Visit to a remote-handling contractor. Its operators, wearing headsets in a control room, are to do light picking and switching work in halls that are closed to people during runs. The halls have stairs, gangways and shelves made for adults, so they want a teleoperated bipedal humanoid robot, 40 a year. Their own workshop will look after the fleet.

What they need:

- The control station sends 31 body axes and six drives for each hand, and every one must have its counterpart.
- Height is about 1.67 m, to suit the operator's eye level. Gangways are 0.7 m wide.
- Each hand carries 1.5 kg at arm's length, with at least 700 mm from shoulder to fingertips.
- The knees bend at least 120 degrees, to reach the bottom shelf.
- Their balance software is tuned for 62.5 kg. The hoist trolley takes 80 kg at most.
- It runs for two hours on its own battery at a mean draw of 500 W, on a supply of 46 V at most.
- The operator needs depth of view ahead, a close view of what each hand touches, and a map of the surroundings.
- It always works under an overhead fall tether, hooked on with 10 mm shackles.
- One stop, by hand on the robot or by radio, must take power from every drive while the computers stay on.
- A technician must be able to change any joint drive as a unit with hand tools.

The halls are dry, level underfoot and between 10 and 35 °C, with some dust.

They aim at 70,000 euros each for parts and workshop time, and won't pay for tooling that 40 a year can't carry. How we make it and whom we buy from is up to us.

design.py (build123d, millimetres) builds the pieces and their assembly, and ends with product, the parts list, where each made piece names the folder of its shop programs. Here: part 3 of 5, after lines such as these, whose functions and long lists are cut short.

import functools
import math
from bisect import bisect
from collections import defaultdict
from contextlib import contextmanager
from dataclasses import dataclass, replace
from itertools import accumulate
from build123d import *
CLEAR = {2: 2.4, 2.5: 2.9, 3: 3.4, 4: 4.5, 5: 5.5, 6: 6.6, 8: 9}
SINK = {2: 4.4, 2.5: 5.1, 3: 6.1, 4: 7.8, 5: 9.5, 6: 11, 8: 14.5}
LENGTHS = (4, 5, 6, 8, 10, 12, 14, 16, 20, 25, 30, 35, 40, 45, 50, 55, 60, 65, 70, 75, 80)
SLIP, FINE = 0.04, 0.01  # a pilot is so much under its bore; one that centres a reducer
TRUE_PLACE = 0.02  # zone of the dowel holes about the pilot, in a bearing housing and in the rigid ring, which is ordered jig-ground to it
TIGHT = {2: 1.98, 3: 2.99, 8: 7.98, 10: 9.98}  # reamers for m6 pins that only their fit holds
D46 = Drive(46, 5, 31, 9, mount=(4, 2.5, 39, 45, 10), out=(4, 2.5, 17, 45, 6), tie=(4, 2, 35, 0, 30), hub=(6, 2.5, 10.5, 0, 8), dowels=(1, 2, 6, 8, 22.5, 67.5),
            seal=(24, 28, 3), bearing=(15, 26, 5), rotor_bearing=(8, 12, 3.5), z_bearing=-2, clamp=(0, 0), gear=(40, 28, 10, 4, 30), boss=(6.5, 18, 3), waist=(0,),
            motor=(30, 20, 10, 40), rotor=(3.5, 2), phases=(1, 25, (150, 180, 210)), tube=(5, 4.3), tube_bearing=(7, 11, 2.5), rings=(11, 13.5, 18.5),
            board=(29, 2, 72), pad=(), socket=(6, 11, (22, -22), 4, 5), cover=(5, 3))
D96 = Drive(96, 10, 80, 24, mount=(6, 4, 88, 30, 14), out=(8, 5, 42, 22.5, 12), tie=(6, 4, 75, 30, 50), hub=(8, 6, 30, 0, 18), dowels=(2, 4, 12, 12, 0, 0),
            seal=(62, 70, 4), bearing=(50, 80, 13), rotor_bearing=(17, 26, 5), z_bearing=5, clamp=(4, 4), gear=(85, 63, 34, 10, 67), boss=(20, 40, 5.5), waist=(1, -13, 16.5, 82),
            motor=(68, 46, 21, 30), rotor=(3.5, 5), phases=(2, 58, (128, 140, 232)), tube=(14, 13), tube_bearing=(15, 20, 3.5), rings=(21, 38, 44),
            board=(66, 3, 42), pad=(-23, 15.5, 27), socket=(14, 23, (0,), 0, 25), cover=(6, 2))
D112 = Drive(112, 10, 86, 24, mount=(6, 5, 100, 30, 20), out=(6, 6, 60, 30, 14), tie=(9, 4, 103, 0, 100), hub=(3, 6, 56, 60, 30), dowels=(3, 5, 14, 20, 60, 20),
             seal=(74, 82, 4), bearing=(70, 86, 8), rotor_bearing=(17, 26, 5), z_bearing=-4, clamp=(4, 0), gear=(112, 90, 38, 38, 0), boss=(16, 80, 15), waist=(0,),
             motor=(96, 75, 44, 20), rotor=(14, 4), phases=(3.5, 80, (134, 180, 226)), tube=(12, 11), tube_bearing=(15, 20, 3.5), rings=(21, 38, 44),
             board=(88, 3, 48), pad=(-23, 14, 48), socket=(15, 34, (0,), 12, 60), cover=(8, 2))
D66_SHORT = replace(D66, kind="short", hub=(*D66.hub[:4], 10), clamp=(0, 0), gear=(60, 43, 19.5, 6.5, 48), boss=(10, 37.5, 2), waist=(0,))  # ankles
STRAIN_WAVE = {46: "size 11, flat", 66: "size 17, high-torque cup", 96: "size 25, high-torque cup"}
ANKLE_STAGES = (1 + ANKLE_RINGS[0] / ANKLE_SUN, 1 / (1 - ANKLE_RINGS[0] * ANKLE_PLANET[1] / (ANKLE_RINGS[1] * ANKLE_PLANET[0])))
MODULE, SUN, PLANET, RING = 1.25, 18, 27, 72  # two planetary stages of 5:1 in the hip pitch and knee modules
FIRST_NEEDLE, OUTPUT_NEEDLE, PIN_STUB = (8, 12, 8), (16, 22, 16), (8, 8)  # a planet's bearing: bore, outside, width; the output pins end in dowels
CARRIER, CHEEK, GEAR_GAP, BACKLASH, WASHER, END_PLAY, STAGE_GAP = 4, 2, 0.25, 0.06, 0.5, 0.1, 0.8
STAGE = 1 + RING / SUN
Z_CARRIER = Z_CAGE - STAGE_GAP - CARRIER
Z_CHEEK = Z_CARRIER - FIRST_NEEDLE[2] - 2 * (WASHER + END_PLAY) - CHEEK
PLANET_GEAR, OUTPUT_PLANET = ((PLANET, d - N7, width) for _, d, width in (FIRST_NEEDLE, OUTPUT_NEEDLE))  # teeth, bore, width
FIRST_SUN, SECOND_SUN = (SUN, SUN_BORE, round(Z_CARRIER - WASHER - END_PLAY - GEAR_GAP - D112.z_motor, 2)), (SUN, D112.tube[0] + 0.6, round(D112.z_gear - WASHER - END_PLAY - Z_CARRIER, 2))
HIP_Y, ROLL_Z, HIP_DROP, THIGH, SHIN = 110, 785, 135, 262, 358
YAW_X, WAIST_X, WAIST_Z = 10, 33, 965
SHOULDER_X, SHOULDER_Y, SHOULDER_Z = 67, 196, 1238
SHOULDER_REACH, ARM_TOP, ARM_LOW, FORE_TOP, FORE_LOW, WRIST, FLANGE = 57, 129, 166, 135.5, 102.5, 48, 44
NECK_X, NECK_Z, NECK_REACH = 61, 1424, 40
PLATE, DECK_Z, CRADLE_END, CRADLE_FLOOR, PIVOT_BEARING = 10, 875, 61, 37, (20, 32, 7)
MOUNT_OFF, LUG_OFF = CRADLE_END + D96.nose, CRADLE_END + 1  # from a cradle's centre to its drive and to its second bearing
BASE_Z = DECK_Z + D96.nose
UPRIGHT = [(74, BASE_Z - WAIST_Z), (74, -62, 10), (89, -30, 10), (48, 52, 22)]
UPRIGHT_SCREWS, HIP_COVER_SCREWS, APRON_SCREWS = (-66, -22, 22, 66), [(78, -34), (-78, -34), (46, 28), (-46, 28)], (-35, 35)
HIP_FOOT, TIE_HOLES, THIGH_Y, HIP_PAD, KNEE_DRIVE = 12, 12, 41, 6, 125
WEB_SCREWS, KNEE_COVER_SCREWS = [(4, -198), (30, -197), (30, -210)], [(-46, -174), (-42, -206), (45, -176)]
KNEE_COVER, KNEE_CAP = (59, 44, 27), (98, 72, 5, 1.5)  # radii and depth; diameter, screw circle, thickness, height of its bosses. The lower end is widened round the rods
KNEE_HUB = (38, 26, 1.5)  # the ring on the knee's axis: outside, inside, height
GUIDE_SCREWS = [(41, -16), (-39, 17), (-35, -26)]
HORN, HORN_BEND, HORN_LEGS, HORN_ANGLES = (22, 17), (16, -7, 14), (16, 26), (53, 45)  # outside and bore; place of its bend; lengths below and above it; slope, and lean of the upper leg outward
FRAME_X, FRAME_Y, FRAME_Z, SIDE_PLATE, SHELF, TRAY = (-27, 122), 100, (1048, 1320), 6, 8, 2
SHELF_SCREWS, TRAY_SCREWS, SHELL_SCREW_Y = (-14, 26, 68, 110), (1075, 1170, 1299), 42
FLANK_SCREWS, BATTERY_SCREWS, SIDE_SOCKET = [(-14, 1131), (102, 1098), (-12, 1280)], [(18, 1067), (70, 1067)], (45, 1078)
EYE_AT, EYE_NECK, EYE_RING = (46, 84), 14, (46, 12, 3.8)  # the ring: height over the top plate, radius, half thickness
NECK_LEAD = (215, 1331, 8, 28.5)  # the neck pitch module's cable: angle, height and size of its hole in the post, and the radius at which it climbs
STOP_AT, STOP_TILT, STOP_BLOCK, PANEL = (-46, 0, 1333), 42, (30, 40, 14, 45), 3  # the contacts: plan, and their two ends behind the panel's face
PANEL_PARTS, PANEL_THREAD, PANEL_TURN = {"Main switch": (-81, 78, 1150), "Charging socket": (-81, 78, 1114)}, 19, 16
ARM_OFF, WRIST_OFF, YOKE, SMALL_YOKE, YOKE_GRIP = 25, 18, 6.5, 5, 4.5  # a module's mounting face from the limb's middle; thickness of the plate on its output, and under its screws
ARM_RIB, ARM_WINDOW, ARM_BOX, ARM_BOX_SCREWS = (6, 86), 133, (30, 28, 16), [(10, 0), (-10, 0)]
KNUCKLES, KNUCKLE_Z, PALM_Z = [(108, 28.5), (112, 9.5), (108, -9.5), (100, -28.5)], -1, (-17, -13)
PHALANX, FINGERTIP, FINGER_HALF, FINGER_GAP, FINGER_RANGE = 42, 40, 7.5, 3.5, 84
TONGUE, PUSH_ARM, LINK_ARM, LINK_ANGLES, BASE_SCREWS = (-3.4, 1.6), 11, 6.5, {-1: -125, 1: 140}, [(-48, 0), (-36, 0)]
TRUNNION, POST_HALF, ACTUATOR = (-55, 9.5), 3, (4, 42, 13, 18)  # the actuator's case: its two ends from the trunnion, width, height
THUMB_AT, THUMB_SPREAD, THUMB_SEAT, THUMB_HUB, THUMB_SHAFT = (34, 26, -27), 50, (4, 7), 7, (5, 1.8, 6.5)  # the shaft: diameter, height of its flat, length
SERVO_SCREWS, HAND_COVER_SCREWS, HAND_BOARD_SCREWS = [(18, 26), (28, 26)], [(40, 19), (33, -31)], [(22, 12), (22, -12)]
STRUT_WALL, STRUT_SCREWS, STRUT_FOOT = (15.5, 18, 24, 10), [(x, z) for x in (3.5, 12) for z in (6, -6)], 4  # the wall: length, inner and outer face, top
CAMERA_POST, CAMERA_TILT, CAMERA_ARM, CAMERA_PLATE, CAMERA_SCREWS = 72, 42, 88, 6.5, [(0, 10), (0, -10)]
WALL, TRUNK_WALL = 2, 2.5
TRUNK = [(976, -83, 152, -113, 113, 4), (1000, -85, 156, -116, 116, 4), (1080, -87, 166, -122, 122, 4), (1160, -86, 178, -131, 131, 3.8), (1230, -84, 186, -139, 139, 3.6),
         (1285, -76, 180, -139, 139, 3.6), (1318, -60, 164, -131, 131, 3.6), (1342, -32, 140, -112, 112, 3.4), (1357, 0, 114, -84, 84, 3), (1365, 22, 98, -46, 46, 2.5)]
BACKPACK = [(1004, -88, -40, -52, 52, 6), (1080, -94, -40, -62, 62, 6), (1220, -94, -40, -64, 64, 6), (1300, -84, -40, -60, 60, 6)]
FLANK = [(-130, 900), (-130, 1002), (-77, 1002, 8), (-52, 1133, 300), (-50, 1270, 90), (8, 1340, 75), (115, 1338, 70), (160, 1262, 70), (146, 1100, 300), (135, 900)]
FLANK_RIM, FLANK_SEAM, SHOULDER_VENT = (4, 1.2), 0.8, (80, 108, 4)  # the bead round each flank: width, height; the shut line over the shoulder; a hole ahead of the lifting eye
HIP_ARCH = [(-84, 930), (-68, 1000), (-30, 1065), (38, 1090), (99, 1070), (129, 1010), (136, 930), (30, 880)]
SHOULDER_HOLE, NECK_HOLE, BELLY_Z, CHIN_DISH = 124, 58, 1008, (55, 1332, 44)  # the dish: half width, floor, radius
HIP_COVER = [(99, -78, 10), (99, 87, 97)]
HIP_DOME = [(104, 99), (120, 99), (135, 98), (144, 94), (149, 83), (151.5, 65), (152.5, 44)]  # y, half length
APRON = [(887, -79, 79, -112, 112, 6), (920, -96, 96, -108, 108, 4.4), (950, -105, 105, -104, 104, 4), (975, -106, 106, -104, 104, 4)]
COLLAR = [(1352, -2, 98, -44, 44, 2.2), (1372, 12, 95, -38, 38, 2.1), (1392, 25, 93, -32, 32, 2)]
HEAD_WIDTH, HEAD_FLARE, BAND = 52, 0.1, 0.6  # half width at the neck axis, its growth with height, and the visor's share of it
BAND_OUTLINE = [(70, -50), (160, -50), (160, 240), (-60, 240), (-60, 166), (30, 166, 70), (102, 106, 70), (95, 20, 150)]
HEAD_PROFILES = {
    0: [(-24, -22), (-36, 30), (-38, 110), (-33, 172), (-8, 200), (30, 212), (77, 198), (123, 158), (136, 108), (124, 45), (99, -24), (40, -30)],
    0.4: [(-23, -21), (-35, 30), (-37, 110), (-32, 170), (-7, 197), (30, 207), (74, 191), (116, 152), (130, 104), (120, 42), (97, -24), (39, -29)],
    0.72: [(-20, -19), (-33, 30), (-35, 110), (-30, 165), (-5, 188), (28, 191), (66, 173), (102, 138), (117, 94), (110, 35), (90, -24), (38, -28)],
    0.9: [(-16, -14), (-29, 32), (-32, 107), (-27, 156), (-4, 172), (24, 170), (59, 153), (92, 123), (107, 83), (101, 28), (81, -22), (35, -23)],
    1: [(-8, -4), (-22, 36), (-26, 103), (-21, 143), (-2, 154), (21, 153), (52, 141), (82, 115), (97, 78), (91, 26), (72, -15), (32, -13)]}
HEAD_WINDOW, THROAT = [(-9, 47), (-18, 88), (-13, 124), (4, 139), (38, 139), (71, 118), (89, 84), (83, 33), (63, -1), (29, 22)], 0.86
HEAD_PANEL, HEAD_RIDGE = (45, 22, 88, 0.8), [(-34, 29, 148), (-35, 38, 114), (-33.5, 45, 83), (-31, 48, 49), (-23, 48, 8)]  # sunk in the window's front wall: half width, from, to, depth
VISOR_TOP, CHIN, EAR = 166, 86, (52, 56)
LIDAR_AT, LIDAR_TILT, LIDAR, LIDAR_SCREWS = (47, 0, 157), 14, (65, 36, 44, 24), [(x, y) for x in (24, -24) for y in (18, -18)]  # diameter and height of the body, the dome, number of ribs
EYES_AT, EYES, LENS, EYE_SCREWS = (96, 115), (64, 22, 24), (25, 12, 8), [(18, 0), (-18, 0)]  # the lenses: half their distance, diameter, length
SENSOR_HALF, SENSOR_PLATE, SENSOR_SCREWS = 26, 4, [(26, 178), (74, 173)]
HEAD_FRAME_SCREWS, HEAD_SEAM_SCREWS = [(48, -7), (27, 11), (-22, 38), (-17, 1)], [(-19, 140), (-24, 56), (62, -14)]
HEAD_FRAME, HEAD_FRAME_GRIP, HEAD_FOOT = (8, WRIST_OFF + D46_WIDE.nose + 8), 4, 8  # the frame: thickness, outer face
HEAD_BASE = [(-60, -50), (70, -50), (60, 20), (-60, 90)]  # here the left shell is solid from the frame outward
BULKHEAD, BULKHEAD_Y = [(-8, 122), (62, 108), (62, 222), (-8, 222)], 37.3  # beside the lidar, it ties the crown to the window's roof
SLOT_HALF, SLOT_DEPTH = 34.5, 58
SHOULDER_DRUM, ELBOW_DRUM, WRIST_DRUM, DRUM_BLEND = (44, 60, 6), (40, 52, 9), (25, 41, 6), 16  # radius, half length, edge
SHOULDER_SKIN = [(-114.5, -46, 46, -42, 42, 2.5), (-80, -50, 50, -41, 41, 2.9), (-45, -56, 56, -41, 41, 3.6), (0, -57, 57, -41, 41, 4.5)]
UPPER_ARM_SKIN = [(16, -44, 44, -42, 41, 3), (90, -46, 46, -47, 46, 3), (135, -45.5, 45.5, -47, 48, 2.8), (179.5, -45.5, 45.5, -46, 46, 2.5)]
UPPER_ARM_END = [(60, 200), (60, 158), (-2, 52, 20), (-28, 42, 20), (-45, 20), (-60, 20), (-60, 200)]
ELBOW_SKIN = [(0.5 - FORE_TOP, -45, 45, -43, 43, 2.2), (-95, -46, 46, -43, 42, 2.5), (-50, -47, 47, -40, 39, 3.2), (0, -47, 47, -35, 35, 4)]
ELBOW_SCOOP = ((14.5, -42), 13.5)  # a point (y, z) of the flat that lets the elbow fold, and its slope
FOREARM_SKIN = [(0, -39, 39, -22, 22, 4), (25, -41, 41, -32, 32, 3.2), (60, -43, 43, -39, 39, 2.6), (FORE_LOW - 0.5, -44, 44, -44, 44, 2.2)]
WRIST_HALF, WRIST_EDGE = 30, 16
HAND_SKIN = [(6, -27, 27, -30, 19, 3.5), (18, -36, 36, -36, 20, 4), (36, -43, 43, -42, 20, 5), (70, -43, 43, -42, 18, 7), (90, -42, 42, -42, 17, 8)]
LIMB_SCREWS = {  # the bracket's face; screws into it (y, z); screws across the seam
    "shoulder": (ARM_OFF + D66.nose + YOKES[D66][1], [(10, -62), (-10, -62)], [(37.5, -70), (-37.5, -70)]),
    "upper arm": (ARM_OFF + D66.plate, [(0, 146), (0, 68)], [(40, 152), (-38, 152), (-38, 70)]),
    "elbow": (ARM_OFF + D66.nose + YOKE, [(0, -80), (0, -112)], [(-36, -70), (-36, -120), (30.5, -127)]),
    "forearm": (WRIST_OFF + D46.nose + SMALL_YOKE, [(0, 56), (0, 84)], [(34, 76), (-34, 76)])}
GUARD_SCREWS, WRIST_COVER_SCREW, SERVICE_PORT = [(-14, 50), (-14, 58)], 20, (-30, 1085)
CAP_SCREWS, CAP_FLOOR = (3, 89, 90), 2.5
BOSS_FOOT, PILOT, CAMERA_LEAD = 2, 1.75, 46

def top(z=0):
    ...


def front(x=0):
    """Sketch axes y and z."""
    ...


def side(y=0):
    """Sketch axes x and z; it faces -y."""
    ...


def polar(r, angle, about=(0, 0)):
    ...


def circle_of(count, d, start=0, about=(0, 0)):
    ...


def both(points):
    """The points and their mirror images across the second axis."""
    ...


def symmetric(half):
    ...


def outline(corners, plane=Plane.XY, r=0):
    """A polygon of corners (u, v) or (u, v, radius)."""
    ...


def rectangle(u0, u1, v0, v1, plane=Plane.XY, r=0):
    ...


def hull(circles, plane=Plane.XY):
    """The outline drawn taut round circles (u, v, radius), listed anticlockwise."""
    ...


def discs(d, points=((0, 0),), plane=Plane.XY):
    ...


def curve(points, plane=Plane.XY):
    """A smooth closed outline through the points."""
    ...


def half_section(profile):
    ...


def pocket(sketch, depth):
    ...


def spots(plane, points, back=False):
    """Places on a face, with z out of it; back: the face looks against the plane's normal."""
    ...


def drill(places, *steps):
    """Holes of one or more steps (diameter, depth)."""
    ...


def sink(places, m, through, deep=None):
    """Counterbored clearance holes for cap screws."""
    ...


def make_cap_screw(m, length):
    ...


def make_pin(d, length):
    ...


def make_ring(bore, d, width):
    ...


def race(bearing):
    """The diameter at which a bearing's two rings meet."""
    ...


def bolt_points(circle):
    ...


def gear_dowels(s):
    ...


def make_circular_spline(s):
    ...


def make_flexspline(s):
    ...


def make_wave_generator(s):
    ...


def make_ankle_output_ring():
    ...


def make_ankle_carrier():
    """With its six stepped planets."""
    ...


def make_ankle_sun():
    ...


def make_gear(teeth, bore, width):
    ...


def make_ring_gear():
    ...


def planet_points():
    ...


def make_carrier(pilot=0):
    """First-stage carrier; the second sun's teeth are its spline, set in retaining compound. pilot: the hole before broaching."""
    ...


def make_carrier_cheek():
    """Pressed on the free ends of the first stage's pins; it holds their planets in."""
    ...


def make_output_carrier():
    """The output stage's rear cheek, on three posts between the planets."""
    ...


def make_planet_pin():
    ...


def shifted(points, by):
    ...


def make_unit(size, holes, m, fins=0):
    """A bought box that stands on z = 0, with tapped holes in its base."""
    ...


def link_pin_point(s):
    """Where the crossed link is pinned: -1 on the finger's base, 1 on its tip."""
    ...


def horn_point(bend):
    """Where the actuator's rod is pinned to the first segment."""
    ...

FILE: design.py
def make_finger_segment():
    """A fork, with a horn for the actuator's rod."""
    with BuildPart() as segment:
        extrude(hull([(0, 0, 8), (PHALANX, 0, 7.5), (*horn_point(0), 3.2)], side(FINGER_HALF)), 2 * FINGER_HALF)
        pocket(rectangle(-20, 60, -FINGER_GAP, FINGER_GAP, top(4.8)), 20)
        for x0, x1 in ((-20, 8), (25, 60)):
            pocket(rectangle(x0, x1, -FINGER_GAP, FINGER_GAP, top(15), 3.2), 15)
        drill(spots(side(-FINGER_HALF), [horn_point(0)]), (2.05, 2 * FINGER_HALF))
        drill(spots(side(-FINGER_HALF), [(0, 0), (PHALANX, 0)]), (TIGHT[3], 2 * FINGER_HALF))
    return segment.part


def make_fingertip():
    with BuildPart() as tip:
        extrude(outline([(-4.5, -5, 4), (FINGERTIP, -5, 2), (FINGERTIP, 3, 5), (12, 7, 20), (-9.3, 7, 2.8)], side(7)), 14)
        for y, depth in ((7, 7 - TONGUE[1]), (TONGUE[0], 7 + TONGUE[0])):
            extrude(rectangle(-12, 9.5, -12, 12, side(y)), depth, mode=Mode.SUBTRACT)
        drill(spots(side(-7), [(0, 0)]), (3.05, 14))
        drill(spots(side(-7), [link_pin_point(1)]), (2, 14))
    return tip.part


def link_length():
    return math.dist(link_pin_point(-1), polar(LINK_ARM, LINK_ANGLES[1], (PHALANX, 0)))


def make_finger_link():
    with BuildPart() as link:
        extrude(hull([(0, 0, 2.4), (link_length(), 0, 2.4)]), 1.5)
        drill(spots(top(1.5), [(0, 0), (link_length(), 0)]), (2.05, 1.5))
    return link.part


def make_pad(length, width, thick):
    with BuildPart() as pad:
        extrude(rectangle(0, length, -width / 2, width / 2, r=4), thick)
    return pad.part


def make_finger_actuator():
    """About its trunnion; the rod runs along x."""
    rear, nose, width, height = ACTUATOR
    with BuildPart() as case:
        extrude(rectangle(-width / 2, width / 2, 3 - height, 3, front(rear), 2), nose - rear)
        for y in (width / 2, -POST_HALF - 0.1):
            extrude(outline([(rear + 1, -4), (rear + 1, 1), (1, 2.6, 2), (-2.6, 2.6, 2.6), (-2.6, -4, 2.6)], side(y)), width / 2 - POST_HALF - 0.1)
        drill(spots(front(nose), [(0, 0)]), (4.06, 32))
        drill(spots(side(-width / 2), [(0, 0)]), (2.05, width))
    return case.part


def make_push_rod():
    with BuildPart() as rod:
        extrude(discs(4, plane=front(-1.5)), -35)
        extrude(discs(5, plane=side(3)), 6)
        drill(spots(side(-3), [(0, 0)]), (TIGHT[2], 6))
    return rod.part


def make_thumb_servo():
    with BuildPart() as case:
        extrude(rectangle(-6.5, 6.5, -7, PALM_Z[0] - THUMB_AT[2], front(-0.5), 2), -26)
        drill(spots(front(), [(0, 0)]), (8.06, 8))
        drill(spots(top(PALM_Z[0] - THUMB_AT[2]), shifted(SERVO_SCREWS, (-THUMB_AT[0], -THUMB_AT[1]))), (2, 6))
    return case.part


def flatted(plane, play=0):
    """The section of the thumb servo's shaft."""
    d, flat, _ = THUMB_SHAFT
    with BuildSketch(plane) as sketch:
        Circle(d / 2 + play)
        with Locations((0, flat + play + 1)):
            Rectangle(d, 2, mode=Mode.SUBTRACT)
    return sketch.sketch


def make_servo_shaft():
    with BuildPart() as shaft:
        extrude(discs(8, plane=front()), -8)
        extrude(flatted(front()), THUMB_SHAFT[2])
        drill(spots(front(THUMB_SHAFT[2]), [(0, 0)]), (2, 6))
    return shaft.part


def thumb_seat():
    """The thumb's knuckle on its carrier."""
    return Pos(*THUMB_SEAT) * Rot(0, 0, THUMB_SPREAD) * Rot(-90, 0, 0) * Pos(58, 0, 12)


def thumb_screws():
    return [thumb_seat() * p for p in spots(top(-16), BASE_SCREWS, True)]


def make_thumb_carrier(holes=True):
    """Its hub is broached to the servo's shaft, and screwed against the shaft's shoulder."""
    end, root = polar(28, THUMB_SPREAD, THUMB_SEAT), polar(4, THUMB_SPREAD - 90, THUMB_SEAT)
    corner = root[1] + (THUMB_HUB - root[0]) * math.tan(math.radians(THUMB_SPREAD))
    with BuildPart() as carrier:
        extrude(outline([(0, -6), (THUMB_HUB, -6), (THUMB_HUB, corner, 3.2), polar(4, THUMB_SPREAD - 90, end), end, (*polar(-2, THUMB_SPREAD, THUMB_SEAT), 3.2), (0, 5.5)], top(-6)), 12)
        if holes:
            pocket(flatted(front(THUMB_HUB), FINE), THUMB_HUB)
            drill(thumb_screws(), (CLEAR[2], 4))
    return carrier.part


def camera_seat():
    """The underside of the camera's strut, near its end."""
    return Pos(2.5, CAMERA_POST) * Rot(0, 0, CAMERA_TILT) * Pos(CAMERA_ARM - 19, 0) * Rot(90, 0, 0)


def make_camera_strut():
    length, _, face, _ = STRUT_WALL
    with BuildPart() as strut:
        extrude(outline([(-2, face), (length + 0.5, face), (length + 0.5, face + STRUT_FOOT), (6.5, 52), (5.5, CAMERA_POST + 4), (-2, CAMERA_POST - 3)], top(-11)), 22)
        extrude(outline([(19, -19), (19, 19), (-19, 19), (-CAMERA_ARM, 10), (-CAMERA_ARM, -10), (-19, -19)], Plane(camera_seat()), 4), -CAMERA_PLATE)
        sink(spots(side(face + CAMERA_POST), STRUT_SCREWS[:2], True), 3, CAMERA_POST, CAMERA_POST - STRUT_FOOT)
        sink(spots(side(face + 36), STRUT_SCREWS[2:], True), 3, 36, 36 - STRUT_FOOT)
        drill(spots(side(face + CAMERA_POST), STRUT_SCREWS[2:], True), (4.5, 40))  # way for the driver
        sink([camera_seat() * p for p in spots(top(-CAMERA_PLATE), CAMERA_SCREWS, True)], 3, CAMERA_PLATE)
    return strut.part


# ---------------------------------------------------------------- skin: lofted bodies
def even(rows, count=14):
    """Rows at even steps, on curves that pass through the given ones and never overshoot them."""
    steps = [math.hypot(b[0] - a[0], max(abs(v - u) for u, v in zip(a[1:5], b[1:5]))) for a, b in zip(rows, rows[1:])]
    rates = [[(v - u) / h for u, v in zip(a, b)] for a, b, h in zip(rows, rows[1:], steps)]
    slopes = [rates[0], *([2 * p * q / (p + q) if p * q > 0 else 0 for p, q in zip(a, b)] for a, b in zip(rates, rates[1:])), rates[-1]]
    run, out = [0, *accumulate(steps)], []
    for i in range(count):
        s = i * run[-1] / (count - 1)
        k = min(bisect(run, s), len(steps)) - 1
        t, h = (s - run[k]) / steps[k], steps[k]
        out.append([(1 + 2 * t) * (1 - t) ** 2 * a + t * (1 - t) ** 2 * h * p + t * t * (3 - 2 * t) * b + t * t * (t - 1) * h * q for a, b, p, q in zip(rows[k], rows[k + 1], slopes[k], slopes[k + 1])])
    return out


def oval(z, x0, x1, y0, y1, n):
    """A section between an ellipse (n = 2) and a rectangle."""
    rays = [polar(1, 50 + 360 * k / 28) for k in range(28)]
    points = [(c / (r := (abs(c) ** n + abs(s) ** n) ** (1 / n)), s / r) for c, s in rays]
    return curve([((x0 + x1 + u * (x1 - x0)) / 2, (y0 + y1 + v * (y1 - y0)) / 2) for u, v in points], top(z))


def lofted(sections):
    return Solid.make_loft([s.outer_wire() for s in sections])


def body(rows, wall=0, ends=(-1, 1)):
    """A smooth solid along z. With a wall it is the room inside, whose two ends are moved by ends."""
    if wall:
        near = [(rows[max(k - 1, 0)], rows[min(k + 1, len(rows) - 1)]) for k in range(len(rows))]
        rows = [[r[0], *(r[i] + wall * math.hypot(1, (b[i] - a[i]) / (b[0] - a[0])) * (1 if i % 2 else -1) for i in range(1, 5)), r[5]] for r, (a, b) in zip(rows, near)]
        rows[0][0] += ends[0]
        rows[-1][0] += ends[1]
    return lofted([oval(*r) for r in even(rows, 2 * len(rows) + 1)])


def posts(places, d, length=150, start=0):
    """Round bars along each place's z."""
    return [Solid.make_cylinder(d / 2, length, Plane(at).offset(start)) for at in places]


def screw_wells(places, m=3, foot=BOSS_FOOT):
    """Clearance holes through the feet of bosses, and the wells in which the heads lie."""
    add(posts(places, SINK[m] + 0.4, start=foot) + posts(places, CLEAR[m], foot + 1), mode=Mode.SUBTRACT)


def pilot_holes(places):
    drill(places, (PILOT, 8))


def make_half(shell, s, plane=Plane.YZ):
    """What lies on one side of the plane at which a shell is split."""
    with BuildPart() as part:
        add(shell())
        extrude(rectangle(-400, 400, -400, 400, plane), s * 100, mode=Mode.INTERSECT)
    return part.part


# ---------------------------------------------------------------- skin: trunk and hips
def shell_screws(end):
    return spots(front(FRAME_X[end > 0]), both([(SHELL_SCREW_Y, FRAME_Z[0] + SHELF / 2), (SHELL_SCREW_Y, FRAME_Z[1] - SHELF / 2)]), end < 0)


def flank_screws(s):
    return spots(side(s * (FRAME_Y + SIDE_PLATE)), FLANK_SCREWS, s > 0)


def stop_place():
    return Pos(*STOP_AT) * Rot(0, -STOP_TILT, 0)


def panel_place(name):
    return Pos(*PANEL_PARTS[name]) * Rot(0, 0, -PANEL_TURN) * Rot(0, -90, 0)


def make_stop_contacts():
    """The two contact blocks on their holder, which latches on the button's stem."""
    length, width, near, far = STOP_BLOCK
    with BuildPart() as block:
        extrude(rectangle(-length / 2, length / 2, -width / 2, width / 2, top(-far), 2), far - near)
        drill([Pos(0, 0, -near)], (22, 2))
    return block.part


def chin_dish(wall):
    """Room for the chin when the head is fully bowed."""
    half, floor, r = CHIN_DISH
    return Solid.extrude(outline([(NECK_X + 6 - wall, 1400), (NECK_X + 6 - wall, floor - wall, r + wall), (220, floor - wall), (220, 1400)], side(half + wall)), (0, -2 * (half + wall), 0))


def neck_way(d):
    """For the post, and for the cable that climbs beside it."""
    angle, _, lead, radius = NECK_LEAD
    for size, reach in ((d, 0), (lead, radius)):
        drill([Pos(*polar(reach, angle, (NECK_X, 0)), 1400)], (size, 75))


@functools.cache
def trunk_shell():
    with BuildPart() as shell:
        add([body(TRUNK).cut(chin_dish(0)), body(BACKPACK)])
        add(body(TRUNK, TRUNK_WALL, (-1, -TRUNK_WALL)).cut(chin_dish(TRUNK_WALL)).fuse(body(BACKPACK, TRUNK_WALL, (TRUNK_WALL, -TRUNK_WALL))).cut(*posts(flank_screws(1), 11)), mode=Mode.SUBTRACT)
        neck_way(NECK_HOLE)
        pocket(rectangle(WAIST_X, 200, -150, 150, top(BELLY_Z)), 50)
        for s in (1, -1):
            pocket(rectangle(EYE_AT[0] - 18, EYE_AT[0] + 18, s * EYE_AT[1] - 8, s * EYE_AT[1] + 8, top(1380), 7), 50)
            pocket(discs(SHOULDER_VENT[2], [(SHOULDER_VENT[0], s * SHOULDER_VENT[1])], top(1380)), 50)
    return shell.part


def flank_zone(y):
    """What belongs to the flanks, from y outward to the left."""
    return Solid.extrude(outline(FLANK, side(y)), (0, 200 - y, 0)).cut(chin_dish(2 * TRUNK_WALL))


def flank_rims(end):
    """The beads with which the chest (1) or the back (-1) frames the flanks."""
    plane, (width, height) = side(CHIN_DISH[0] + 7), FLANK_RIM
    edge, seam = outline(FLANK, plane).outer_wire(), EYE_AT[0] + 8 + end / 2
    band = Face(edge.offset_2d(width), [edge.offset_2d(0.5)]) & rectangle(seam, 200 * end, BELLY_Z + 0.5 if end > 0 else TRUNK[1][0], 1400, plane)
    rim = (body(TRUNK, -height) & Solid.extrude(band.face(), (0, 100, 0))).cut(body(TRUNK, height))
    return [rim, rim.mirror(Plane.XZ)]

def make_trunk_shell(end):
    """The chest (1) or the back (-1)."""
    with BuildPart() as shell:
        add(trunk_shell())
        extrude(rectangle(-200, 200, 900, 1400, front(EYE_AT[0] + 8)), end * 200, mode=Mode.INTERSECT)
        add(flank_zone(-200), mode=Mode.SUBTRACT)
        mid_wall = body(TRUNK, TRUNK_WALL / 2).fuse(body(BACKPACK, TRUNK_WALL / 2, (1, -1)))
        add([post & mid_wall for post in posts(shell_screws(end), 11)])
        screw_wells(shell_screws(end))
        add(flank_rims(end))
        if end < 0:
            for at, d in ((stop_place(), 22), *((panel_place(name), PANEL_THREAD) for name in PANEL_PARTS)):  # flat seats for their nuts
                cup = 44 if d == 22 else 32
                add(posts([at], cup, 12, -12))
                add(posts([at], cup - 6, 14, -14 - PANEL) + posts([at], d + 0.4, PANEL + 1, -PANEL - 0.5) + posts([at], cup + 2, 10), mode=Mode.SUBTRACT)
            pocket(discs(3.5, both([(68 + 7 * i + 3.5 * (k % 2), 1208 + 7 * k) for i in range(4) for k in range(8)] + [(8 + 14 * i, 1212 + 14 * k) for i in range(3) for k in range(4)]), front(-55)), 50)
            pocket(discs(12, [SERVICE_PORT], front(-70)), 40)
    return shell.part


def make_flank():
    with BuildPart() as flank:
        add(trunk_shell())
        add(flank_zone(0.2), mode=Mode.INTERSECT)
        pocket(curve(HIP_ARCH, side()), 200)
        pocket(discs(SHOULDER_HOLE, [(SHOULDER_X, SHOULDER_Z)], side()), 200)
        add(Solid.extrude(rectangle(SHOULDER_X - FLANK_SEAM / 2, SHOULDER_X + FLANK_SEAM / 2, 90, 200, top(SHOULDER_Z)), (0, 0, 120)).cut(body(TRUNK, FLANK_SEAM)), mode=Mode.SUBTRACT)
        screw_wells(flank_screws(1))
    return flank.part


def make_collar():
    """Open in front, so that it comes off with the back."""
    with BuildPart() as collar:
        add(body(COLLAR))
        add(body(TRUNK), mode=Mode.SUBTRACT)
        neck_way(NECK_HOLE - 2)
        pocket(outline([(24, 1400), (NECK_X + 4, 1378), (NECK_X + 4, 1340), (120, 1340), (120, 1400)], side(-60)), 120)
    return collar.part


def hip_cover_screws():
    return spots(side(MOUNT_OFF), HIP_COVER_SCREWS, True)


def make_hip_cover():
    def dome(wall):
        arch = lambda f: symmetric([(f * x - wall, f * z - math.copysign(wall, z), max(f * r - wall, 1)) for x, z, r in HIP_COVER])
        return lofted([outline(arch(half / HIP_COVER[0][0]), side(y - wall)) for y, half in even(HIP_DOME, 13)])

    with BuildPart() as cover:
        add(dome(0))
        add(dome(TRUNK_WALL).cut(*posts(hip_cover_screws(), 10)), mode=Mode.SUBTRACT)
        pocket(outline([(100, -90), (117, -90), (117, 12), (138, 44), (141, 100), (100, 100)], front(120)), 240)
        add(posts(hip_cover_screws(), 9.6, 66))
        screw_wells(hip_cover_screws())
        pocket(rectangle(-34, 34, 90, 141, top(-55), 4), 30)  # air for the waist's pitch module
    return cover.part


def apron_screws():
    return spots(front(-UPRIGHT[0][0]), [(y, BASE_Z + PLATE / 2) for y in APRON_SCREWS], True)


def make_apron():
    """Curved about the waist's pitch axis, so that the back slides over it."""
    with BuildPart() as apron:
        add(body(APRON))
        add(body(APRON, TRUNK_WALL).cut(*posts(apron_screws(), 9.6)), mode=Mode.SUBTRACT)
        extrude(rectangle(-76, 76, 800, 1000, front(-UPRIGHT[0][0])), -50, mode=Mode.INTERSECT)
        screw_wells(apron_screws())
        for y in (-54, -18, 18, 54):
            pocket(hull([(y, 914, 5), (y, 944, 5)], front(-70)), 60)
    return apron.part


def make_roll_cap():
    """Covers a hip roll module's plug, and leads its cable forward. z = 0 is the module's rear face."""
    with BuildPart() as cap:
        revolve(half_section([(0, -CAP_FLOOR), (116, -CAP_FLOOR, 3), (116, 19, 1), (D96.d + 1, 19), (D96.d + 1, 17), (111, 17), (111, 0, 1), (0, 0)]), Axis.Z)
        extrude(outline([(50, -CAP_FLOOR), (62, -CAP_FLOOR, 4), (80, 29, 10), (80, 56), (58, 56), (58, 32, 6), (50, 18)], side(11)), 22)
        pocket(outline([(40, 0), (60, 0), (77.5, 30), (77.5, 57), (60.5, 57), (60.5, 30), (48, 8), (40, 8)], side(-8.5)), 17)
        drill(spots(top(), circle_of(*CAP_SCREWS)), (CLEAR[3], CAP_FLOOR))
    return cap.part


def horn_legs():
    """From the horn's bend: down along the thigh, and up and outward to its mouth."""
    slope, lean = HORN_ANGLES
    return Pos(*HORN_BEND) * Rot(0, 0, slope) * Rot(0, -90, 0), Pos(*HORN_BEND) * Rot(0, 0, slope) * Rot(0, 90 - lean, 0)


def make_cable_guide():
    """A horn on the hip pitch axis that takes the leg's cable. Its mouth leans outward, so that the loop swings round it as the thigh turns."""
    lower, upper = horn_legs()
    with BuildPart() as guide:
        revolve(half_section([(26, 0), (58, 0), (58, 16, 4), (26, 16, 3)]), Axis.Z)
        for x, y in GUIDE_SCREWS:
            extrude(hull([(x / 2, y / 2, 8), (x, y, 6.5)]), 3)
        for d, beyond, mode in zip(HORN, (0, 20), (Mode.ADD, Mode.SUBTRACT)):
            foot, mouth = (Plane(leg).offset(length + beyond) for leg, length in zip((lower, upper), HORN_LEGS))
            with BuildLine() as middle:
                FilletPolyline(foot.origin, HORN_BEND, mouth.origin, radius=HORN[0] + 10)
            sweep(discs(d, plane=foot), middle.wire(), mode=mode)
        pocket(rectangle(0, 24, -7, 7, top(25), 3), 25)  # way into the hip module's shaft
        drill(spots(top(3), GUIDE_SCREWS), (CLEAR[4], 3))
    return guide.part


def make_knee_cover():
    upper, lower, depth = KNEE_COVER
    base, cap_screws = THIGH_Y + PLATE, circle_of(6, KNEE_CAP[1], 0, (0, -KNEE_DRIVE))
    with BuildPart() as cover:
        extrude(hull([(0, -KNEE_DRIVE, upper), (0, -THIGH, lower)], side(base + depth)), depth)
        fillet(cover.faces().sort_by(Axis.Y)[-1].edges(), 3)
        extrude(rectangle(-42, -4, -86, -55, side(base + depth - 4), 3), depth - 4)
        room = Solid.extrude(hull([(0, -KNEE_DRIVE, upper - TRUNK_WALL), (0, -THIGH, lower - TRUNK_WALL)], side(base)), (0, depth - 3.2, 0))
        add(room.cut(*posts(spots(side(base), KNEE_COVER_SCREWS, True), 8)), mode=Mode.SUBTRACT)
        pocket(rectangle(-40, -7, -90, -50, side(base)), depth - 6.5)
        pocket(discs(58, [(0, -KNEE_DRIVE)], side(base)), depth)
        extrude(discs(6, cap_screws, side(base + depth)), -KNEE_CAP[3])
        pilot_holes(spots(side(base + depth + KNEE_CAP[3]), cap_screws, True))
        extrude(discs(KNEE_HUB[0], [(0, -THIGH)], side(base + depth)), -KNEE_HUB[2])
        drill(spots(side(base + depth + KNEE_HUB[2]), [(0, -THIGH)], True), (KNEE_HUB[1], KNEE_HUB[2]), (11, 6))
        drill(spots(side(base + depth), [(9, 24 - THIGH)], True), (5, 4))
        pilot_holes(spots(side(base), KNEE_COVER_SCREWS))
    return cover.part


def make_knee_cap():
    d, circle, thick, boss = KNEE_CAP
    with BuildPart() as cap:
        revolve(half_section([(0, 0), (d, 0), (d, thick, 2), (0, thick)]), Axis.Z)
        drill(spots(top(thick), circle_of(6, circle, 30)), (5.5, boss), (CLEAR[2], thick))
        drill(spots(top(), circle_of(6, circle, 30), True), (6.6, boss))
    return cap.part


# ---------------------------------------------------------------- skin: head, about the neck's pitch axis
def head_half_width(z):
    return HEAD_WIDTH + HEAD_FLARE * z


def inset(points, by):
    """The points of a clockwise outline, moved inward."""
    runs = [(Vector(*points[(k + 1) % len(points)]) - Vector(*p)).normalized() + (Vector(*p) - Vector(*points[k - 1])).normalized() for k, p in enumerate(points)]
    return [(x + by * t.normalized().Y, z - by * t.normalized().X) for (x, z), t in zip(points, runs)]


def head_section(points, share, wall=0):
    spline = Edge.make_spline([Vector(x, share * (head_half_width(z) - wall), z) for x, z in points], periodic=True, parameters=list(range(len(points) + 1)))
    return Wire([spline])


def head_body(wall=0):
    shares = sorted({s * f for f in HEAD_PROFILES for s in (1, -1)})
    return Solid.make_loft([head_section(inset(HEAD_PROFILES[abs(f)], wall), f, wall) for f in shares])


def head_window(wall=0):
    throat = lambda f: [(10 + f * (x - 10), 66 + f * (z - 66)) for x, z in HEAD_WINDOW]
    return Solid.make_loft([head_section(inset(throat(f), -wall), share) for f, share in ((1.02, -1.1), (THROAT, 0), (1.02, 1.1))])


def head_wedge(first, second):
    return Solid.extrude(outline([(f * head_half_width(z), z) for f, z in ((first, -60), (second, -60), (second, 240), (first, 240))], front(-80)), (260, 0, 0))


def head_screws():
    """Into the frame, from the sensor bracket, and into the other shell."""
    return spots(side(HEAD_FRAME[1]), HEAD_FRAME_SCREWS, True), spots(side(SENSOR_HALF), SENSOR_SCREWS), spots(side(), HEAD_SEAM_SCREWS, True)


def lidar_place():
    """It hangs upside down under the brow, and looks out through the open head."""
    return Pos(*LIDAR_AT) * Rot(0, LIDAR_TILT, 0) * Rot(180, 0, 0)


def eyes_place():
    return spots(front(EYES_AT[0]), [(0, EYES_AT[1])])[0]


def make_lidar():
    d, height, dome, ribs = LIDAR
    with BuildPart() as lidar:
        revolve(half_section([(0, 0), (d, 0), (d, height, 1), (dome + 8, height), (dome + 8, height + 3, 1), (0, height + 3)]), Axis.Z)
        with Locations((0, 0, height + 2)):
            Sphere(dome / 2)
        with Locations((0, 0, height - 13)), PolarLocations(d / 2, ribs):
            Box(8, 5, 22, mode=Mode.SUBTRACT)
        drill(spots(top(), LIDAR_SCREWS, True), (3, 6))
    return lidar.part


def make_stereo_camera():
    with BuildPart() as camera:
        add(make_unit(EYES, EYE_SCREWS, 3))
        extrude(discs(LENS[1], both([(LENS[0], 0)]), top(EYES[2])), LENS[2])
    return camera.part


def make_sensor_bracket():
    """Takes the lidar and the camera on the bench, and is then screwed to a rib under the crown."""
    (x, z), thick, base = EYES_AT, SENSOR_PLATE, LIDAR_AT[::2]
    under = lambda u: (u, base[1] - (u - base[0]) * math.tan(math.radians(LIDAR_TILT)))
    over = lambda u: (u, under(u)[1] + thick / math.cos(math.radians(LIDAR_TILT)))
    with BuildPart() as bracket:
        extrude(outline([under(17), (*under(x - thick), 3), (x - thick, z - 8), (x, z - 8), (*over(x), 6), over(17)], side(SENSOR_HALF)), 2 * SENSOR_HALF)
        extrude(outline([under(17), under(x - 8), (SENSOR_SCREWS[1][0] + 5, SENSOR_SCREWS[1][1] + 4, 4), (SENSOR_SCREWS[0][0] - 5, SENSOR_SCREWS[0][1] + 5, 4)], side(SENSOR_HALF)), 3)
        drill([lidar_place() * p for p in spots(top(), LIDAR_SCREWS)] + [eyes_place() * p for p in spots(top(), EYE_SCREWS)], (CLEAR[3], thick + 0.5))
        drill(spots(side(SENSOR_HALF), SENSOR_SCREWS, True), (CLEAR[2], 3))
    return bracket.part


@functools.cache
def head_shell():
    to_frame, to_bracket, seam = head_screws()
    rib = Solid.extrude(rectangle(20, 80, VISOR_TOP + 2, 220, side(SENSOR_HALF)), (0, BULKHEAD_Y + 1 - SENSOR_HALF, 0))
    rib = rib.fuse(Solid.extrude(outline(BULKHEAD, side(BULKHEAD_Y)), (0, WALL, 0)))
    base = Solid.extrude(outline(HEAD_BASE, side(HEAD_FRAME[1])), (0, 60, 0))
    with BuildPart() as shell:
        add(head_body())
        for s in (1, -1):
            add(Solid.revolve(half_section([(0, 40), (EAR[0], 40), (EAR[0], EAR[1], 3), (32, EAR[1]), (28, EAR[1] + 1.5), (0, EAR[1] + 1.5)]), 360, Axis.Z), rotation=(s * 90, 0, 0))
            ridge = Edge.make_spline([Vector(x, s * y, z) for x, y, z in HEAD_RIDGE])
            sweep(discs(4, plane=Plane(ridge @ 0, z_dir=ridge % 0)), ridge)
        add(head_window(), mode=Mode.SUBTRACT)
        add(head_window(HEAD_PANEL[3]) & Solid.extrude(rectangle(-HEAD_PANEL[0], *HEAD_PANEL[:3], front(60), 24), (40, 0, 0)), mode=Mode.SUBTRACT)
        add(head_body(TRUNK_WALL).cut(head_window(WALL)).cut(base).cut(rib, *posts(seam, 8, 160, -80)), mode=Mode.SUBTRACT)
        pocket(outline([(-50, -50), (CHIN, -50), (CHIN, -16), (20, -16), (-26, 8), (-50, 8)], side(-31)), 62)  # opening for the neck
        add(posts([lidar_place()], LIDAR[0] + 9, LIDAR[1] + 12) + posts([eyes_place() * Pos(s * LENS[0], 0) for s in (1, -1)], LENS[1] + 2, 50), mode=Mode.SUBTRACT)
        screw_wells(to_frame, 4, HEAD_FOOT)
        screw_wells(seam, 2)
        pilot_holes(seam + to_bracket)
    return shell.part


def visor_zone():
    return head_wedge(-BAND, BAND) & Solid.extrude(outline([(CHIN - 1, -17), (CHIN - 1, -50), (160, -50), (160, VISOR_TOP), (70, VISOR_TOP), (98, 110), (98, 30)], side(80)), (0, -160, 0))


def band_zone(s):
    return head_wedge(s * BAND, s * 1.3) & Solid.extrude(outline(BAND_OUTLINE, side(100)), (0, -200, 0))


def make_head_trim(zone, *sizes):
    """The visor, or one of the two bands that frame it."""
    with BuildPart() as trim:
        add(head_shell())
        add(zone(*sizes), mode=Mode.INTERSECT)
    return trim.part


def make_head_shell(s):
    with BuildPart() as shell:
        add(make_half(head_shell, -s, side()))
        add(visor_zone(), mode=Mode.SUBTRACT)
        add(band_zone(s), mode=Mode.SUBTRACT)
    return shell.part


# ---------------------------------------------------------------- skin: arms; x is the axis of the joint at z = 0
def drum(sizes, wall=0, dish=0):
    r, half, edge = (v - wall for v in sizes)
    face = [(half, r - edge - 1), (half - dish, r - edge - 3), (half - dish, 0)] if dish else [(half, 0)]
    return Solid.revolve(outline(symmetric([*reversed(face), (half, r, edge)]), Plane.XZ), 360, Axis.X)


def blended(limb, hub):
    whole = limb.fuse(hub)
    return whole.fillet(DRUM_BLEND, [edge for edge in new_edges(limb, hub, combined=whole) if edge.center().Z < -1])


def limb_screws(name):
    """Screws from one half of a cover into the bracket, and from the other half into the first."""
    face, to_bracket, seam = LIMB_SCREWS[name]
    return spots(front(face), to_bracket), spots(front(), seam, True)


def hollow(name, room):
    """Takes the room out of a limb's body, leaving the bosses with their holes."""
    to_bracket, seam = limb_screws(name)
    add(room.cut(*posts(to_bracket, 10), *posts(seam, 8, 160, -80)), mode=Mode.SUBTRACT)
    screw_wells(to_bracket)
    screw_wells(seam, 2)
    pilot_holes(seam)


@functools.cache
def shoulder_shell():
    with BuildPart() as shell:
        add(blended(body(SHOULDER_SKIN), drum(SHOULDER_DRUM, dish=1.5)))
        hollow("shoulder", body(SHOULDER_SKIN, WALL).fuse(drum(SHOULDER_DRUM, WALL, 1.5)))
        pocket(rectangle(-SLOT_HALF, SLOT_HALF, -SLOT_DEPTH, 70, side(-60), 12), 120)
    return shell.part


@functools.cache
def upper_arm_shell():
    with BuildPart() as shell:
        add(body(UPPER_ARM_SKIN))
        hollow("upper arm", body(UPPER_ARM_SKIN, WALL))
        extrude(outline(UPPER_ARM_END, front(-60)), 120, mode=Mode.INTERSECT)
        pocket(rectangle(-4, 24, ARM_WINDOW - 14, ARM_WINDOW + 14, side(-60), 5), 24)  # window for the plugs
    return shell.part


@functools.cache
def elbow_shell():
    def scoop(wall):
        (y, z), slope = ELBOW_SCOOP
        return Solid.extrude(outline([(y - wall, z), polar(120, slope - 90, (y - wall, z)), (80, -20), polar(40, 30, (y - wall, z))], front(-60)), (120, 0, 0))

    with BuildPart() as shell:
        add(blended(body(ELBOW_SKIN), drum(ELBOW_DRUM, dish=-1)).cut(scoop(0)))
        hollow("elbow", body(ELBOW_SKIN, WALL).cut(scoop(WALL)).fuse(drum(ELBOW_DRUM, WALL, -1)))
        pocket(rectangle(-SLOT_HALF, SLOT_HALF, 4 - SLOT_DEPTH, 70, Plane.XZ.rotated((-15, 0, 0)).offset(70), 10), 140)
        pocket(rectangle(-SLOT_HALF, SLOT_HALF, -3 - SLOT_DEPTH, 0, side(10), 4), 20)
    return shell.part


@functools.cache
def forearm_shell():
    with BuildPart() as shell:
        add([body(FOREARM_SKIN), drum(WRIST_DRUM)])
        hollow("forearm", body(FOREARM_SKIN, WALL).fuse(drum(WRIST_DRUM, WALL)))
        pocket(rectangle(-WRIST_HALF - 1, WRIST_HALF + 1, -50, 39, side(-60), 8), 120)
        drill(spots(front(-50), [(0, CAMERA_LEAD)], True), (6, 14))
    return shell.part


def make_elbow_guard():
    """The dark barrel that closes the upper arm between the forearm's cheeks."""
    with BuildPart() as guard:
        extrude(outline([(-33, 62), (-36.5, 0), (-36.5, -36.5, 36.4), (36.5, -36.5, 36.4), (36.5, 19, 36), (13, 38, 10), (33, 116), (31, 116), (10.7, 37.3, 12), (34.5, 18, 34),
                         (34.5, -34.5, 34.4), (-34.5, -34.5, 34.4), (-34.5, 0), (-32, 46), (-8, 46), (-8, 62)], front(ARM_OFF)), -ARM_OFF - 29)
        pilot_holes(spots(front(ARM_OFF), GUARD_SCREWS))
    return guard.part


def wrist_screws():
    """One for each cover."""
    return spots(side(WRIST_OFF + D46.plate), [(0, WRIST_COVER_SCREW - WRIST)], True) + spots(front(WRIST_OFF + D46.plate), [(0, -WRIST_COVER_SCREW)])


@functools.cache
def wrist_shell():
    def block(wall):
        half = WRIST_HALF - wall
        box = Solid.make_box(2 * half, 2 * half, 2 * half + WRIST, Plane((-half, -half, -half - WRIST)))
        return box.fillet(WRIST_EDGE - wall, box.edges())

    to_link = wrist_screws()
    with BuildPart() as shell:
        add(block(0))
        add(block(WALL).cut(*posts(to_link, 9)), mode=Mode.SUBTRACT)
        pocket(outline([(-40, 8), (0, -18, 14), (40, 8), (40, 40), (-40, 40)], front(40)), 16.5)
        pocket(outline([(-40, -8 - WRIST), (0, 18 - WRIST, 14), (40, -8 - WRIST), (40, -40 - WRIST), (-40, -40 - WRIST)], side(23.5)), 16.5)
        screw_wells(to_link, 2.5)
        drill(spots(side(-WRIST_HALF), [(0, -WRIST / 2)]), (4, WALL))
        drill(spots(front(-WRIST_HALF), [(0, 2)], True), (26, 4))  # cable way
    return shell.part


def make_wrist_cover(s):
    return make_half(wrist_shell, s, side(10))


def make_hand_cover():
    along = Plane(origin=(0, 0, 0), x_dir=(0, 1, 0), z_dir=(1, 0, 0)).location
    bosses = spots(top(PALM_Z[1]), HAND_COVER_SCREWS)
    with BuildPart() as cover:
        add(along * body(HAND_SKIN))
        add((along * body(HAND_SKIN, 1.5)).cut(*posts(bosses, 6)), mode=Mode.SUBTRACT)
        pocket(rectangle(0, 120, -60, 60, top(PALM_Z[1])), 50)
        pocket(rectangle(0, STRUT_WALL[0] + 4, 10, 60, top(STRUT_WALL[3] + 1.5)), 30)  # for the camera's strut and lead
        pilot_holes(spots(top(PALM_Z[1]), HAND_COVER_SCREWS, True))
        for y in (-19, 0, 19):
            pocket(hull([(52, y, 3), (80, y, 3)], top(30)), 20)
    return cover.part


# ---------------------------------------------------------------- the lists that the assembly fills
AL7075, AL6061, AL5052, STEEL, GEAR_STEEL = "aluminium 7075-T6", "aluminium 6061-T6", "aluminium 5052-H32", "alloy steel 42CrMo4", "case-hardening steel 16MnCr5"
SLATE, DARK = "#46586f anodised", "#252b42 anodised"
BLUE, NAVY, GREY, SILVER, WHITE = "#2c4a74 paint", "#232a4e paint", "#4a6078 paint", "#bfc6de paint", "#e6e9f2 paint"
pieces, makers, places = {}, {}, defaultdict(list)
bodies, joins, joints, couples, loops, drives, cables, tools = {"pelvis": []}, [], [], [], [], [], [], []
order, modules, tolerances = [], {}, {}
benches = [order]
FLIP = Rot(180, 0, 0)
UP, DOWN, AHEAD, BACK, LEFT, RIGHT = (0, 0, 1), (0, 0, -1), (1, 0, 0), (-1, 0, 0), (0, 1, 0), (0, -1, 0)


def made(name, material, finish, maker, *sizes, **words):
    pieces[name] = {"folder": name.lower().replace(" ", "_"), "material": material, "finish": finish, **words}
    makers[name] = (maker, sizes)
    return name


def bought(name, sold_as, maker, *sizes, **words):
    pieces[name] = {"bought": sold_as, **words}
    makers[name] = (maker, sizes)
    return name


def point(at, p=(0, 0, 0)):
    return [round(v, 4) for v in (at * Pos(*p)).position]


def way(at, v=UP):
    return [round(c, 7) for c in ((at * Pos(*v)).position - at.position).normalized()]


def copy(piece, at, body):
    places[piece].append(at)
    bodies.setdefault(body, []).append(latest(piece))
    return latest(piece)


def latest(piece):
    return f"{piece}-{len(places[piece])}"


def step(names, at, coming=UP, travel=40):
    """One step of the assembly; coming is a direction, or a list of moves, in the frame at."""
    if not any("put" in s for s in benches[-1]):
        benches[-1].append({"put": names})
    elif isinstance(coming, list):
        benches[-1].append({"put": names, "path": [[c * Vector(v).length for c in way(at, v)] for v in coming]})
    else:
        benches[-1].append({"put": names, "from": way(at, coming), "travel": travel})


def put(piece, at, body, coming=UP, travel=40, join=None):
    name = copy(piece, at, body)
    step([name], at, coming, travel)
    if join:
        joins.append([name, *join])
    return name


@contextmanager
def group(name, at, coming=UP, travel=60):
    """What is put together aside, and then goes in as one."""
    benches.append([])
    yield
    steps = benches.pop()
    benches[-1].append({"group": name, "steps": steps})
    step(["@" + name], at, coming, travel)


def screws(heads, m, grip, body, sunk=0, length=None, coming=UP):
    """Cap screws at places on a face, sunk so deep, through so much metal."""
    length = length or next(n for n in LENGTHS if n >= grip + 1.45 * m)
    piece = bought(f"Screw M{m}x{length}, thread lock", f"ISO4762 M{m}x{length}", make_cap_screw, m, length)
    names = [copy(piece, at * Pos(0, 0, -sunk), body) for at in heads]
    step(names, heads[0], coming, 40 if sunk < 0 else length + sunk + 2)
    return names


def hard_pin(d, length):
    """Needles run on it."""
    return bought(f"Hardened pin {d}x{length}", f"hardened and ground dowel pin ISO 8734 {d}x{length} m6", make_pin, d, length, material="bearing steel 100Cr6", finish="steel")


def dowel(d, length):
    return bought(f"Dowel {d}x{length}", f"ISO2338 {d}x{length}", make_pin, d, length)


def bearing(name, sizes, at, inner_body, outer_body, coming=UP, sold_as=None, grams=None):
    bore, d, width = sizes
    words = lambda share: {"material": "bearing steel 100Cr6", "finish": "steel", "grams": round(grams * share, 1)} if grams else {}
    sold_as = sold_as or f"BEARING {name.split()[-1]}"
    inner = copy(bought(f"{name} inner ring", sold_as, make_ring, bore, race(sizes), width, **words(0.28)), at, inner_body)
    outer = copy(bought(f"{name} outer ring", sold_as, make_ring, race(sizes) + 0.04, d, width, **words(0.72)), at, outer_body)
    step([inner, outer], at, coming, 25)
    return inner, outer


def hinge(name, on, moves, at, axis=UP, span=None, **words):
    joints.append({"name": name, "type": "hinge", "on": on, "moves": moves, "at": point(at), "axis": way(at, axis), **({"range": [round(v, 1) for v in span]} if span else {}), **words})


def copies(piece):
    maker, sizes = makers[piece]
    shape = maker(*sizes)
    return [at * shape for at in places[piece]]


# ---------------------------------------------------------------- assembly of a joint module
GRAMS = {46: (24, 8, 12, 22, 9), 66: (65, 30, 55, 90, 40), 96: (185, 60, 170, 250, 115), 112: (0, 0, 0, 770, 365)}  # rigid ring, flexspline, wave generator, stator, rotor
OUTPUT_BEARING_GRAMS = {15: 11, 20: 40, 30: 120, 50: 290, 70: 110}  # by bore
TUBE_BEARING = {7: ("MR117", 0.6), 9: ("679", 1.4), 15: ("ET2015", 2.3)}
ROTOR_BEARING = {8: ("Rotor bearing MR128", "deep groove ball bearing MR128 8x12x3.5", 1), 12: ("Bearing 6801", None, None), 17: ("Bearing 6803", None, None)}
CODED_RINGS = ("magnetic absolute encoder ring {} mm, 19 bit",) * 2  # the motor's and the output's, for the heads of the bought board
MAGNET_RINGS = ("encoder magnet ring {} mm, bonded NdFeB, magnetised axially with the motor's 10 pole pairs", "encoder magnet ring {} mm, NdFeB N42SH, magnetised diametrically")  # for the angle sensors of the others
RING_GRAMS = {46: (1, 0.5), 66: (2.5, 1.7), 96: (3.5, 3.2), 112: (3.5, 3.2)}
WINDING = {46: 0.07, 66: 0.045, 96: 0.06, 112: 0.105}  # N m an ampere; each reaches its fastest joint's speed on 46 V


def thrust_washer(bore, d):
    return bought(f"Thrust washer {bore}", f"phosphor bronze thrust washer {bore}x{d}x{WASHER}", make_ring, bore + 0.1, d, WASHER, material="phosphor bronze", finish="brass")


def dowels(d, length, places, body, host, coming=UP):
    """Pressed into the host as one step; each stands on its place."""
    names = [copy(dowel(d, length), at, body) for at in places]
    step(names, places[0], coming, length)
    joins.extend([name, host, "press"] for name in names)


def planetary_stages(name, at, turned, case, output, flange):
    """Ring gear, both sets of planets between their cheeks, and the second sun."""
    s, orbit, carrier_body = D112, planet_points(), f"{name} carrier"
    x, y, _ = way(at.inverse() * turned, AHEAD)
    angle = math.degrees(math.atan2(y, x))
    middle, sun_washer = at * Rot(0, 0, STAGE * angle), thrust_washer(s.tube[0], 19)

    def planets(stage, kind, gear, sizes, face, on, drive, turn):
        """Behind the cheek's face, each between two washers."""
        z, washer = face - WASHER - END_PLAY - gear[2], thrust_washer(sizes[0], sizes[1] + 6)
        step([copy(washer, at * Rot(0, 0, turn) * Pos(*p, face - WASHER), on) for p in orbit], at, DOWN)
        for k, p in enumerate(orbit):
            body, here = f"{name} planet {stage}.{k + 1}", at * Rot(0, 0, turn) * Pos(*p, z) * Rot(0, 0, 120 * k - turn * RING / PLANET)
            with group(body, at, DOWN):
                planet = put(made(kind, GEAR_STEEL, "steel", make_gear, *gear), here, body)
                put(needle(*sizes), here, body, join=(planet, "press"))
            hinge(body, on, body, here)
            couples.append({"follows": body, "drive": drive, "ratio": -RING / PLANET, "between": [planet, ring], "planet": True})
        step([copy(washer, at * Rot(0, 0, turn) * Pos(*p, z - END_PLAY - WASHER), on) for p in orbit], at, DOWN)
        return planet

    for p in orbit:
        put(made("Planet pin", GEAR_STEEL, "steel", make_planet_pin), turned * Pos(*p), output, DOWN, join=(flange, "press"))
    ring = put(made("Ring gear", STEEL, "blackened steel", make_ring_gear), at, case, DOWN, 80)
    planet = planets(2, "Output planet gear", OUTPUT_PLANET, OUTPUT_NEEDLE, s.z_gear, output, name, angle)
    put(made("Output carrier", AL7075, "aluminium", make_output_carrier), turned, output, DOWN, 70)
    screws([turned * p for p in spots(top(s.z_gear - s.boss[2]), bolt_points(s.hub), True)], s.hub[1], 0, output, length=s.hub[4])
    put(sun_washer, turned * Pos(0, 0, s.z_gear - WASHER), output, DOWN, 80)
    hinge(carrier_body, case, carrier_body, at)
    with group(carrier_body, at, DOWN, 80):
        carrier = put(made("Planet carrier", STEEL, "steel", make_carrier), middle * Pos(0, 0, Z_CARRIER), carrier_body)
        sun = put(made("Second sun gear", GEAR_STEEL, "steel", make_gear, *SECOND_SUN), middle * Pos(0, 0, Z_CARRIER), carrier_body, join=(carrier, "glue"))
        couples.append({"follows": carrier_body, "drive": name, "ratio": STAGE, "between": [sun, planet], "planet": True})
        pins = [put(hard_pin(FIRST_NEEDLE[0], 15), middle * Pos(*p, Z_CHEEK), carrier_body, DOWN, join=(carrier, "press")) for p in orbit]
        planet = planets(1, "Planet gear", PLANET_GEAR, FIRST_NEEDLE, Z_CARRIER, carrier_body, carrier_body, STAGE * angle)
        cheek = put(made("Carrier cheek", STEEL, "steel", make_carrier_cheek), middle * Pos(0, 0, Z_CHEEK), carrier_body, DOWN)
        joins.extend([pin, cheek, "press"] for pin in pins)
    put(sun_washer, turned * Pos(0, 0, Z_CARRIER - WASHER - END_PLAY / 2), output, DOWN, 50)
    return planet, STAGE ** 2 * angle


def ring_seat_tolerances(s):
    """The rigid ring goes on its pilot and both dowels at once."""
    face, pilot = [s.gear[0] / 2 - 0.3, 0, s.z_ring], [s.gear[0] / 2, 0, s.z_ring - 1]
    return {"general": "ISO 2768-mK", "datums": [face, pilot], "features": [{"at": point(Pos(*p, s.z_ring + 2)), "position": TRUE_PLACE} for p in gear_dowels(s)]}

def bought_reducer(name, s, at, turned, case, output, ratio):
    """A strain wave set or, in an ankle, a planetary one. Returns the input piece, and how it is coupled."""
    hub, (rigid, cup, generator, *_) = bolt_points(s.hub), GRAMS[s.d]
    if s is D66_SHORT:
        reducer = f"compound planetary reducer set (3K) {s.gear[0]}x{s.gear[2]}, six stepped planets, {ratio}:1"
        last, ring = bought("Ankle reducer output ring", reducer, make_ankle_output_ring, finish="steel", grams=75), "Ankle reducer ring"
    else:
        reducer = f"strain wave reducer set {STRAIN_WAVE[s.d]} {s.gear[0]}x{s.gear[2]}, {ratio}:1"
        size = s.d if ratio == USUAL_RATIO[s.d] else f"{s.d}, ratio {ratio}"
        last, ring = bought(f"Flexspline {size} {s.kind}".strip(), reducer, make_flexspline, s, finish="steel", grams=cup), f"Circular spline {size}"
    driven = put(last, turned, output, DOWN, 70)
    for k in (0, 1):  # tightened crosswise
        screws([turned * p for p in spots(top(s.z_gear - s.boss[2]), hub[k::2], True)], s.hub[1], 0, output, length=s.hub[4])
    put(bought(ring, reducer, make_circular_spline, s, finish="steel", grams=rigid), at, case, DOWN, 60)
    if s is not D66_SHORT:
        return bought(f"Wave generator {size}", reducer, make_wave_generator, s, finish="steel", grams=generator), name, -ratio, driven
    body = f"{name} carrier"
    carrier = put(bought("Ankle reducer carrier", reducer, make_ankle_carrier, finish="steel", grams=62), at, body, DOWN, 60)
    hinge(body, case, body, at)
    couples.append({"follows": body, "drive": name, "ratio": ANKLE_STAGES[1], "between": [carrier, driven], "unit": True})
    return bought("Ankle reducer sun", reducer, make_ankle_sun, finish="steel", grams=6), body, ANKLE_STAGES[0], carrier
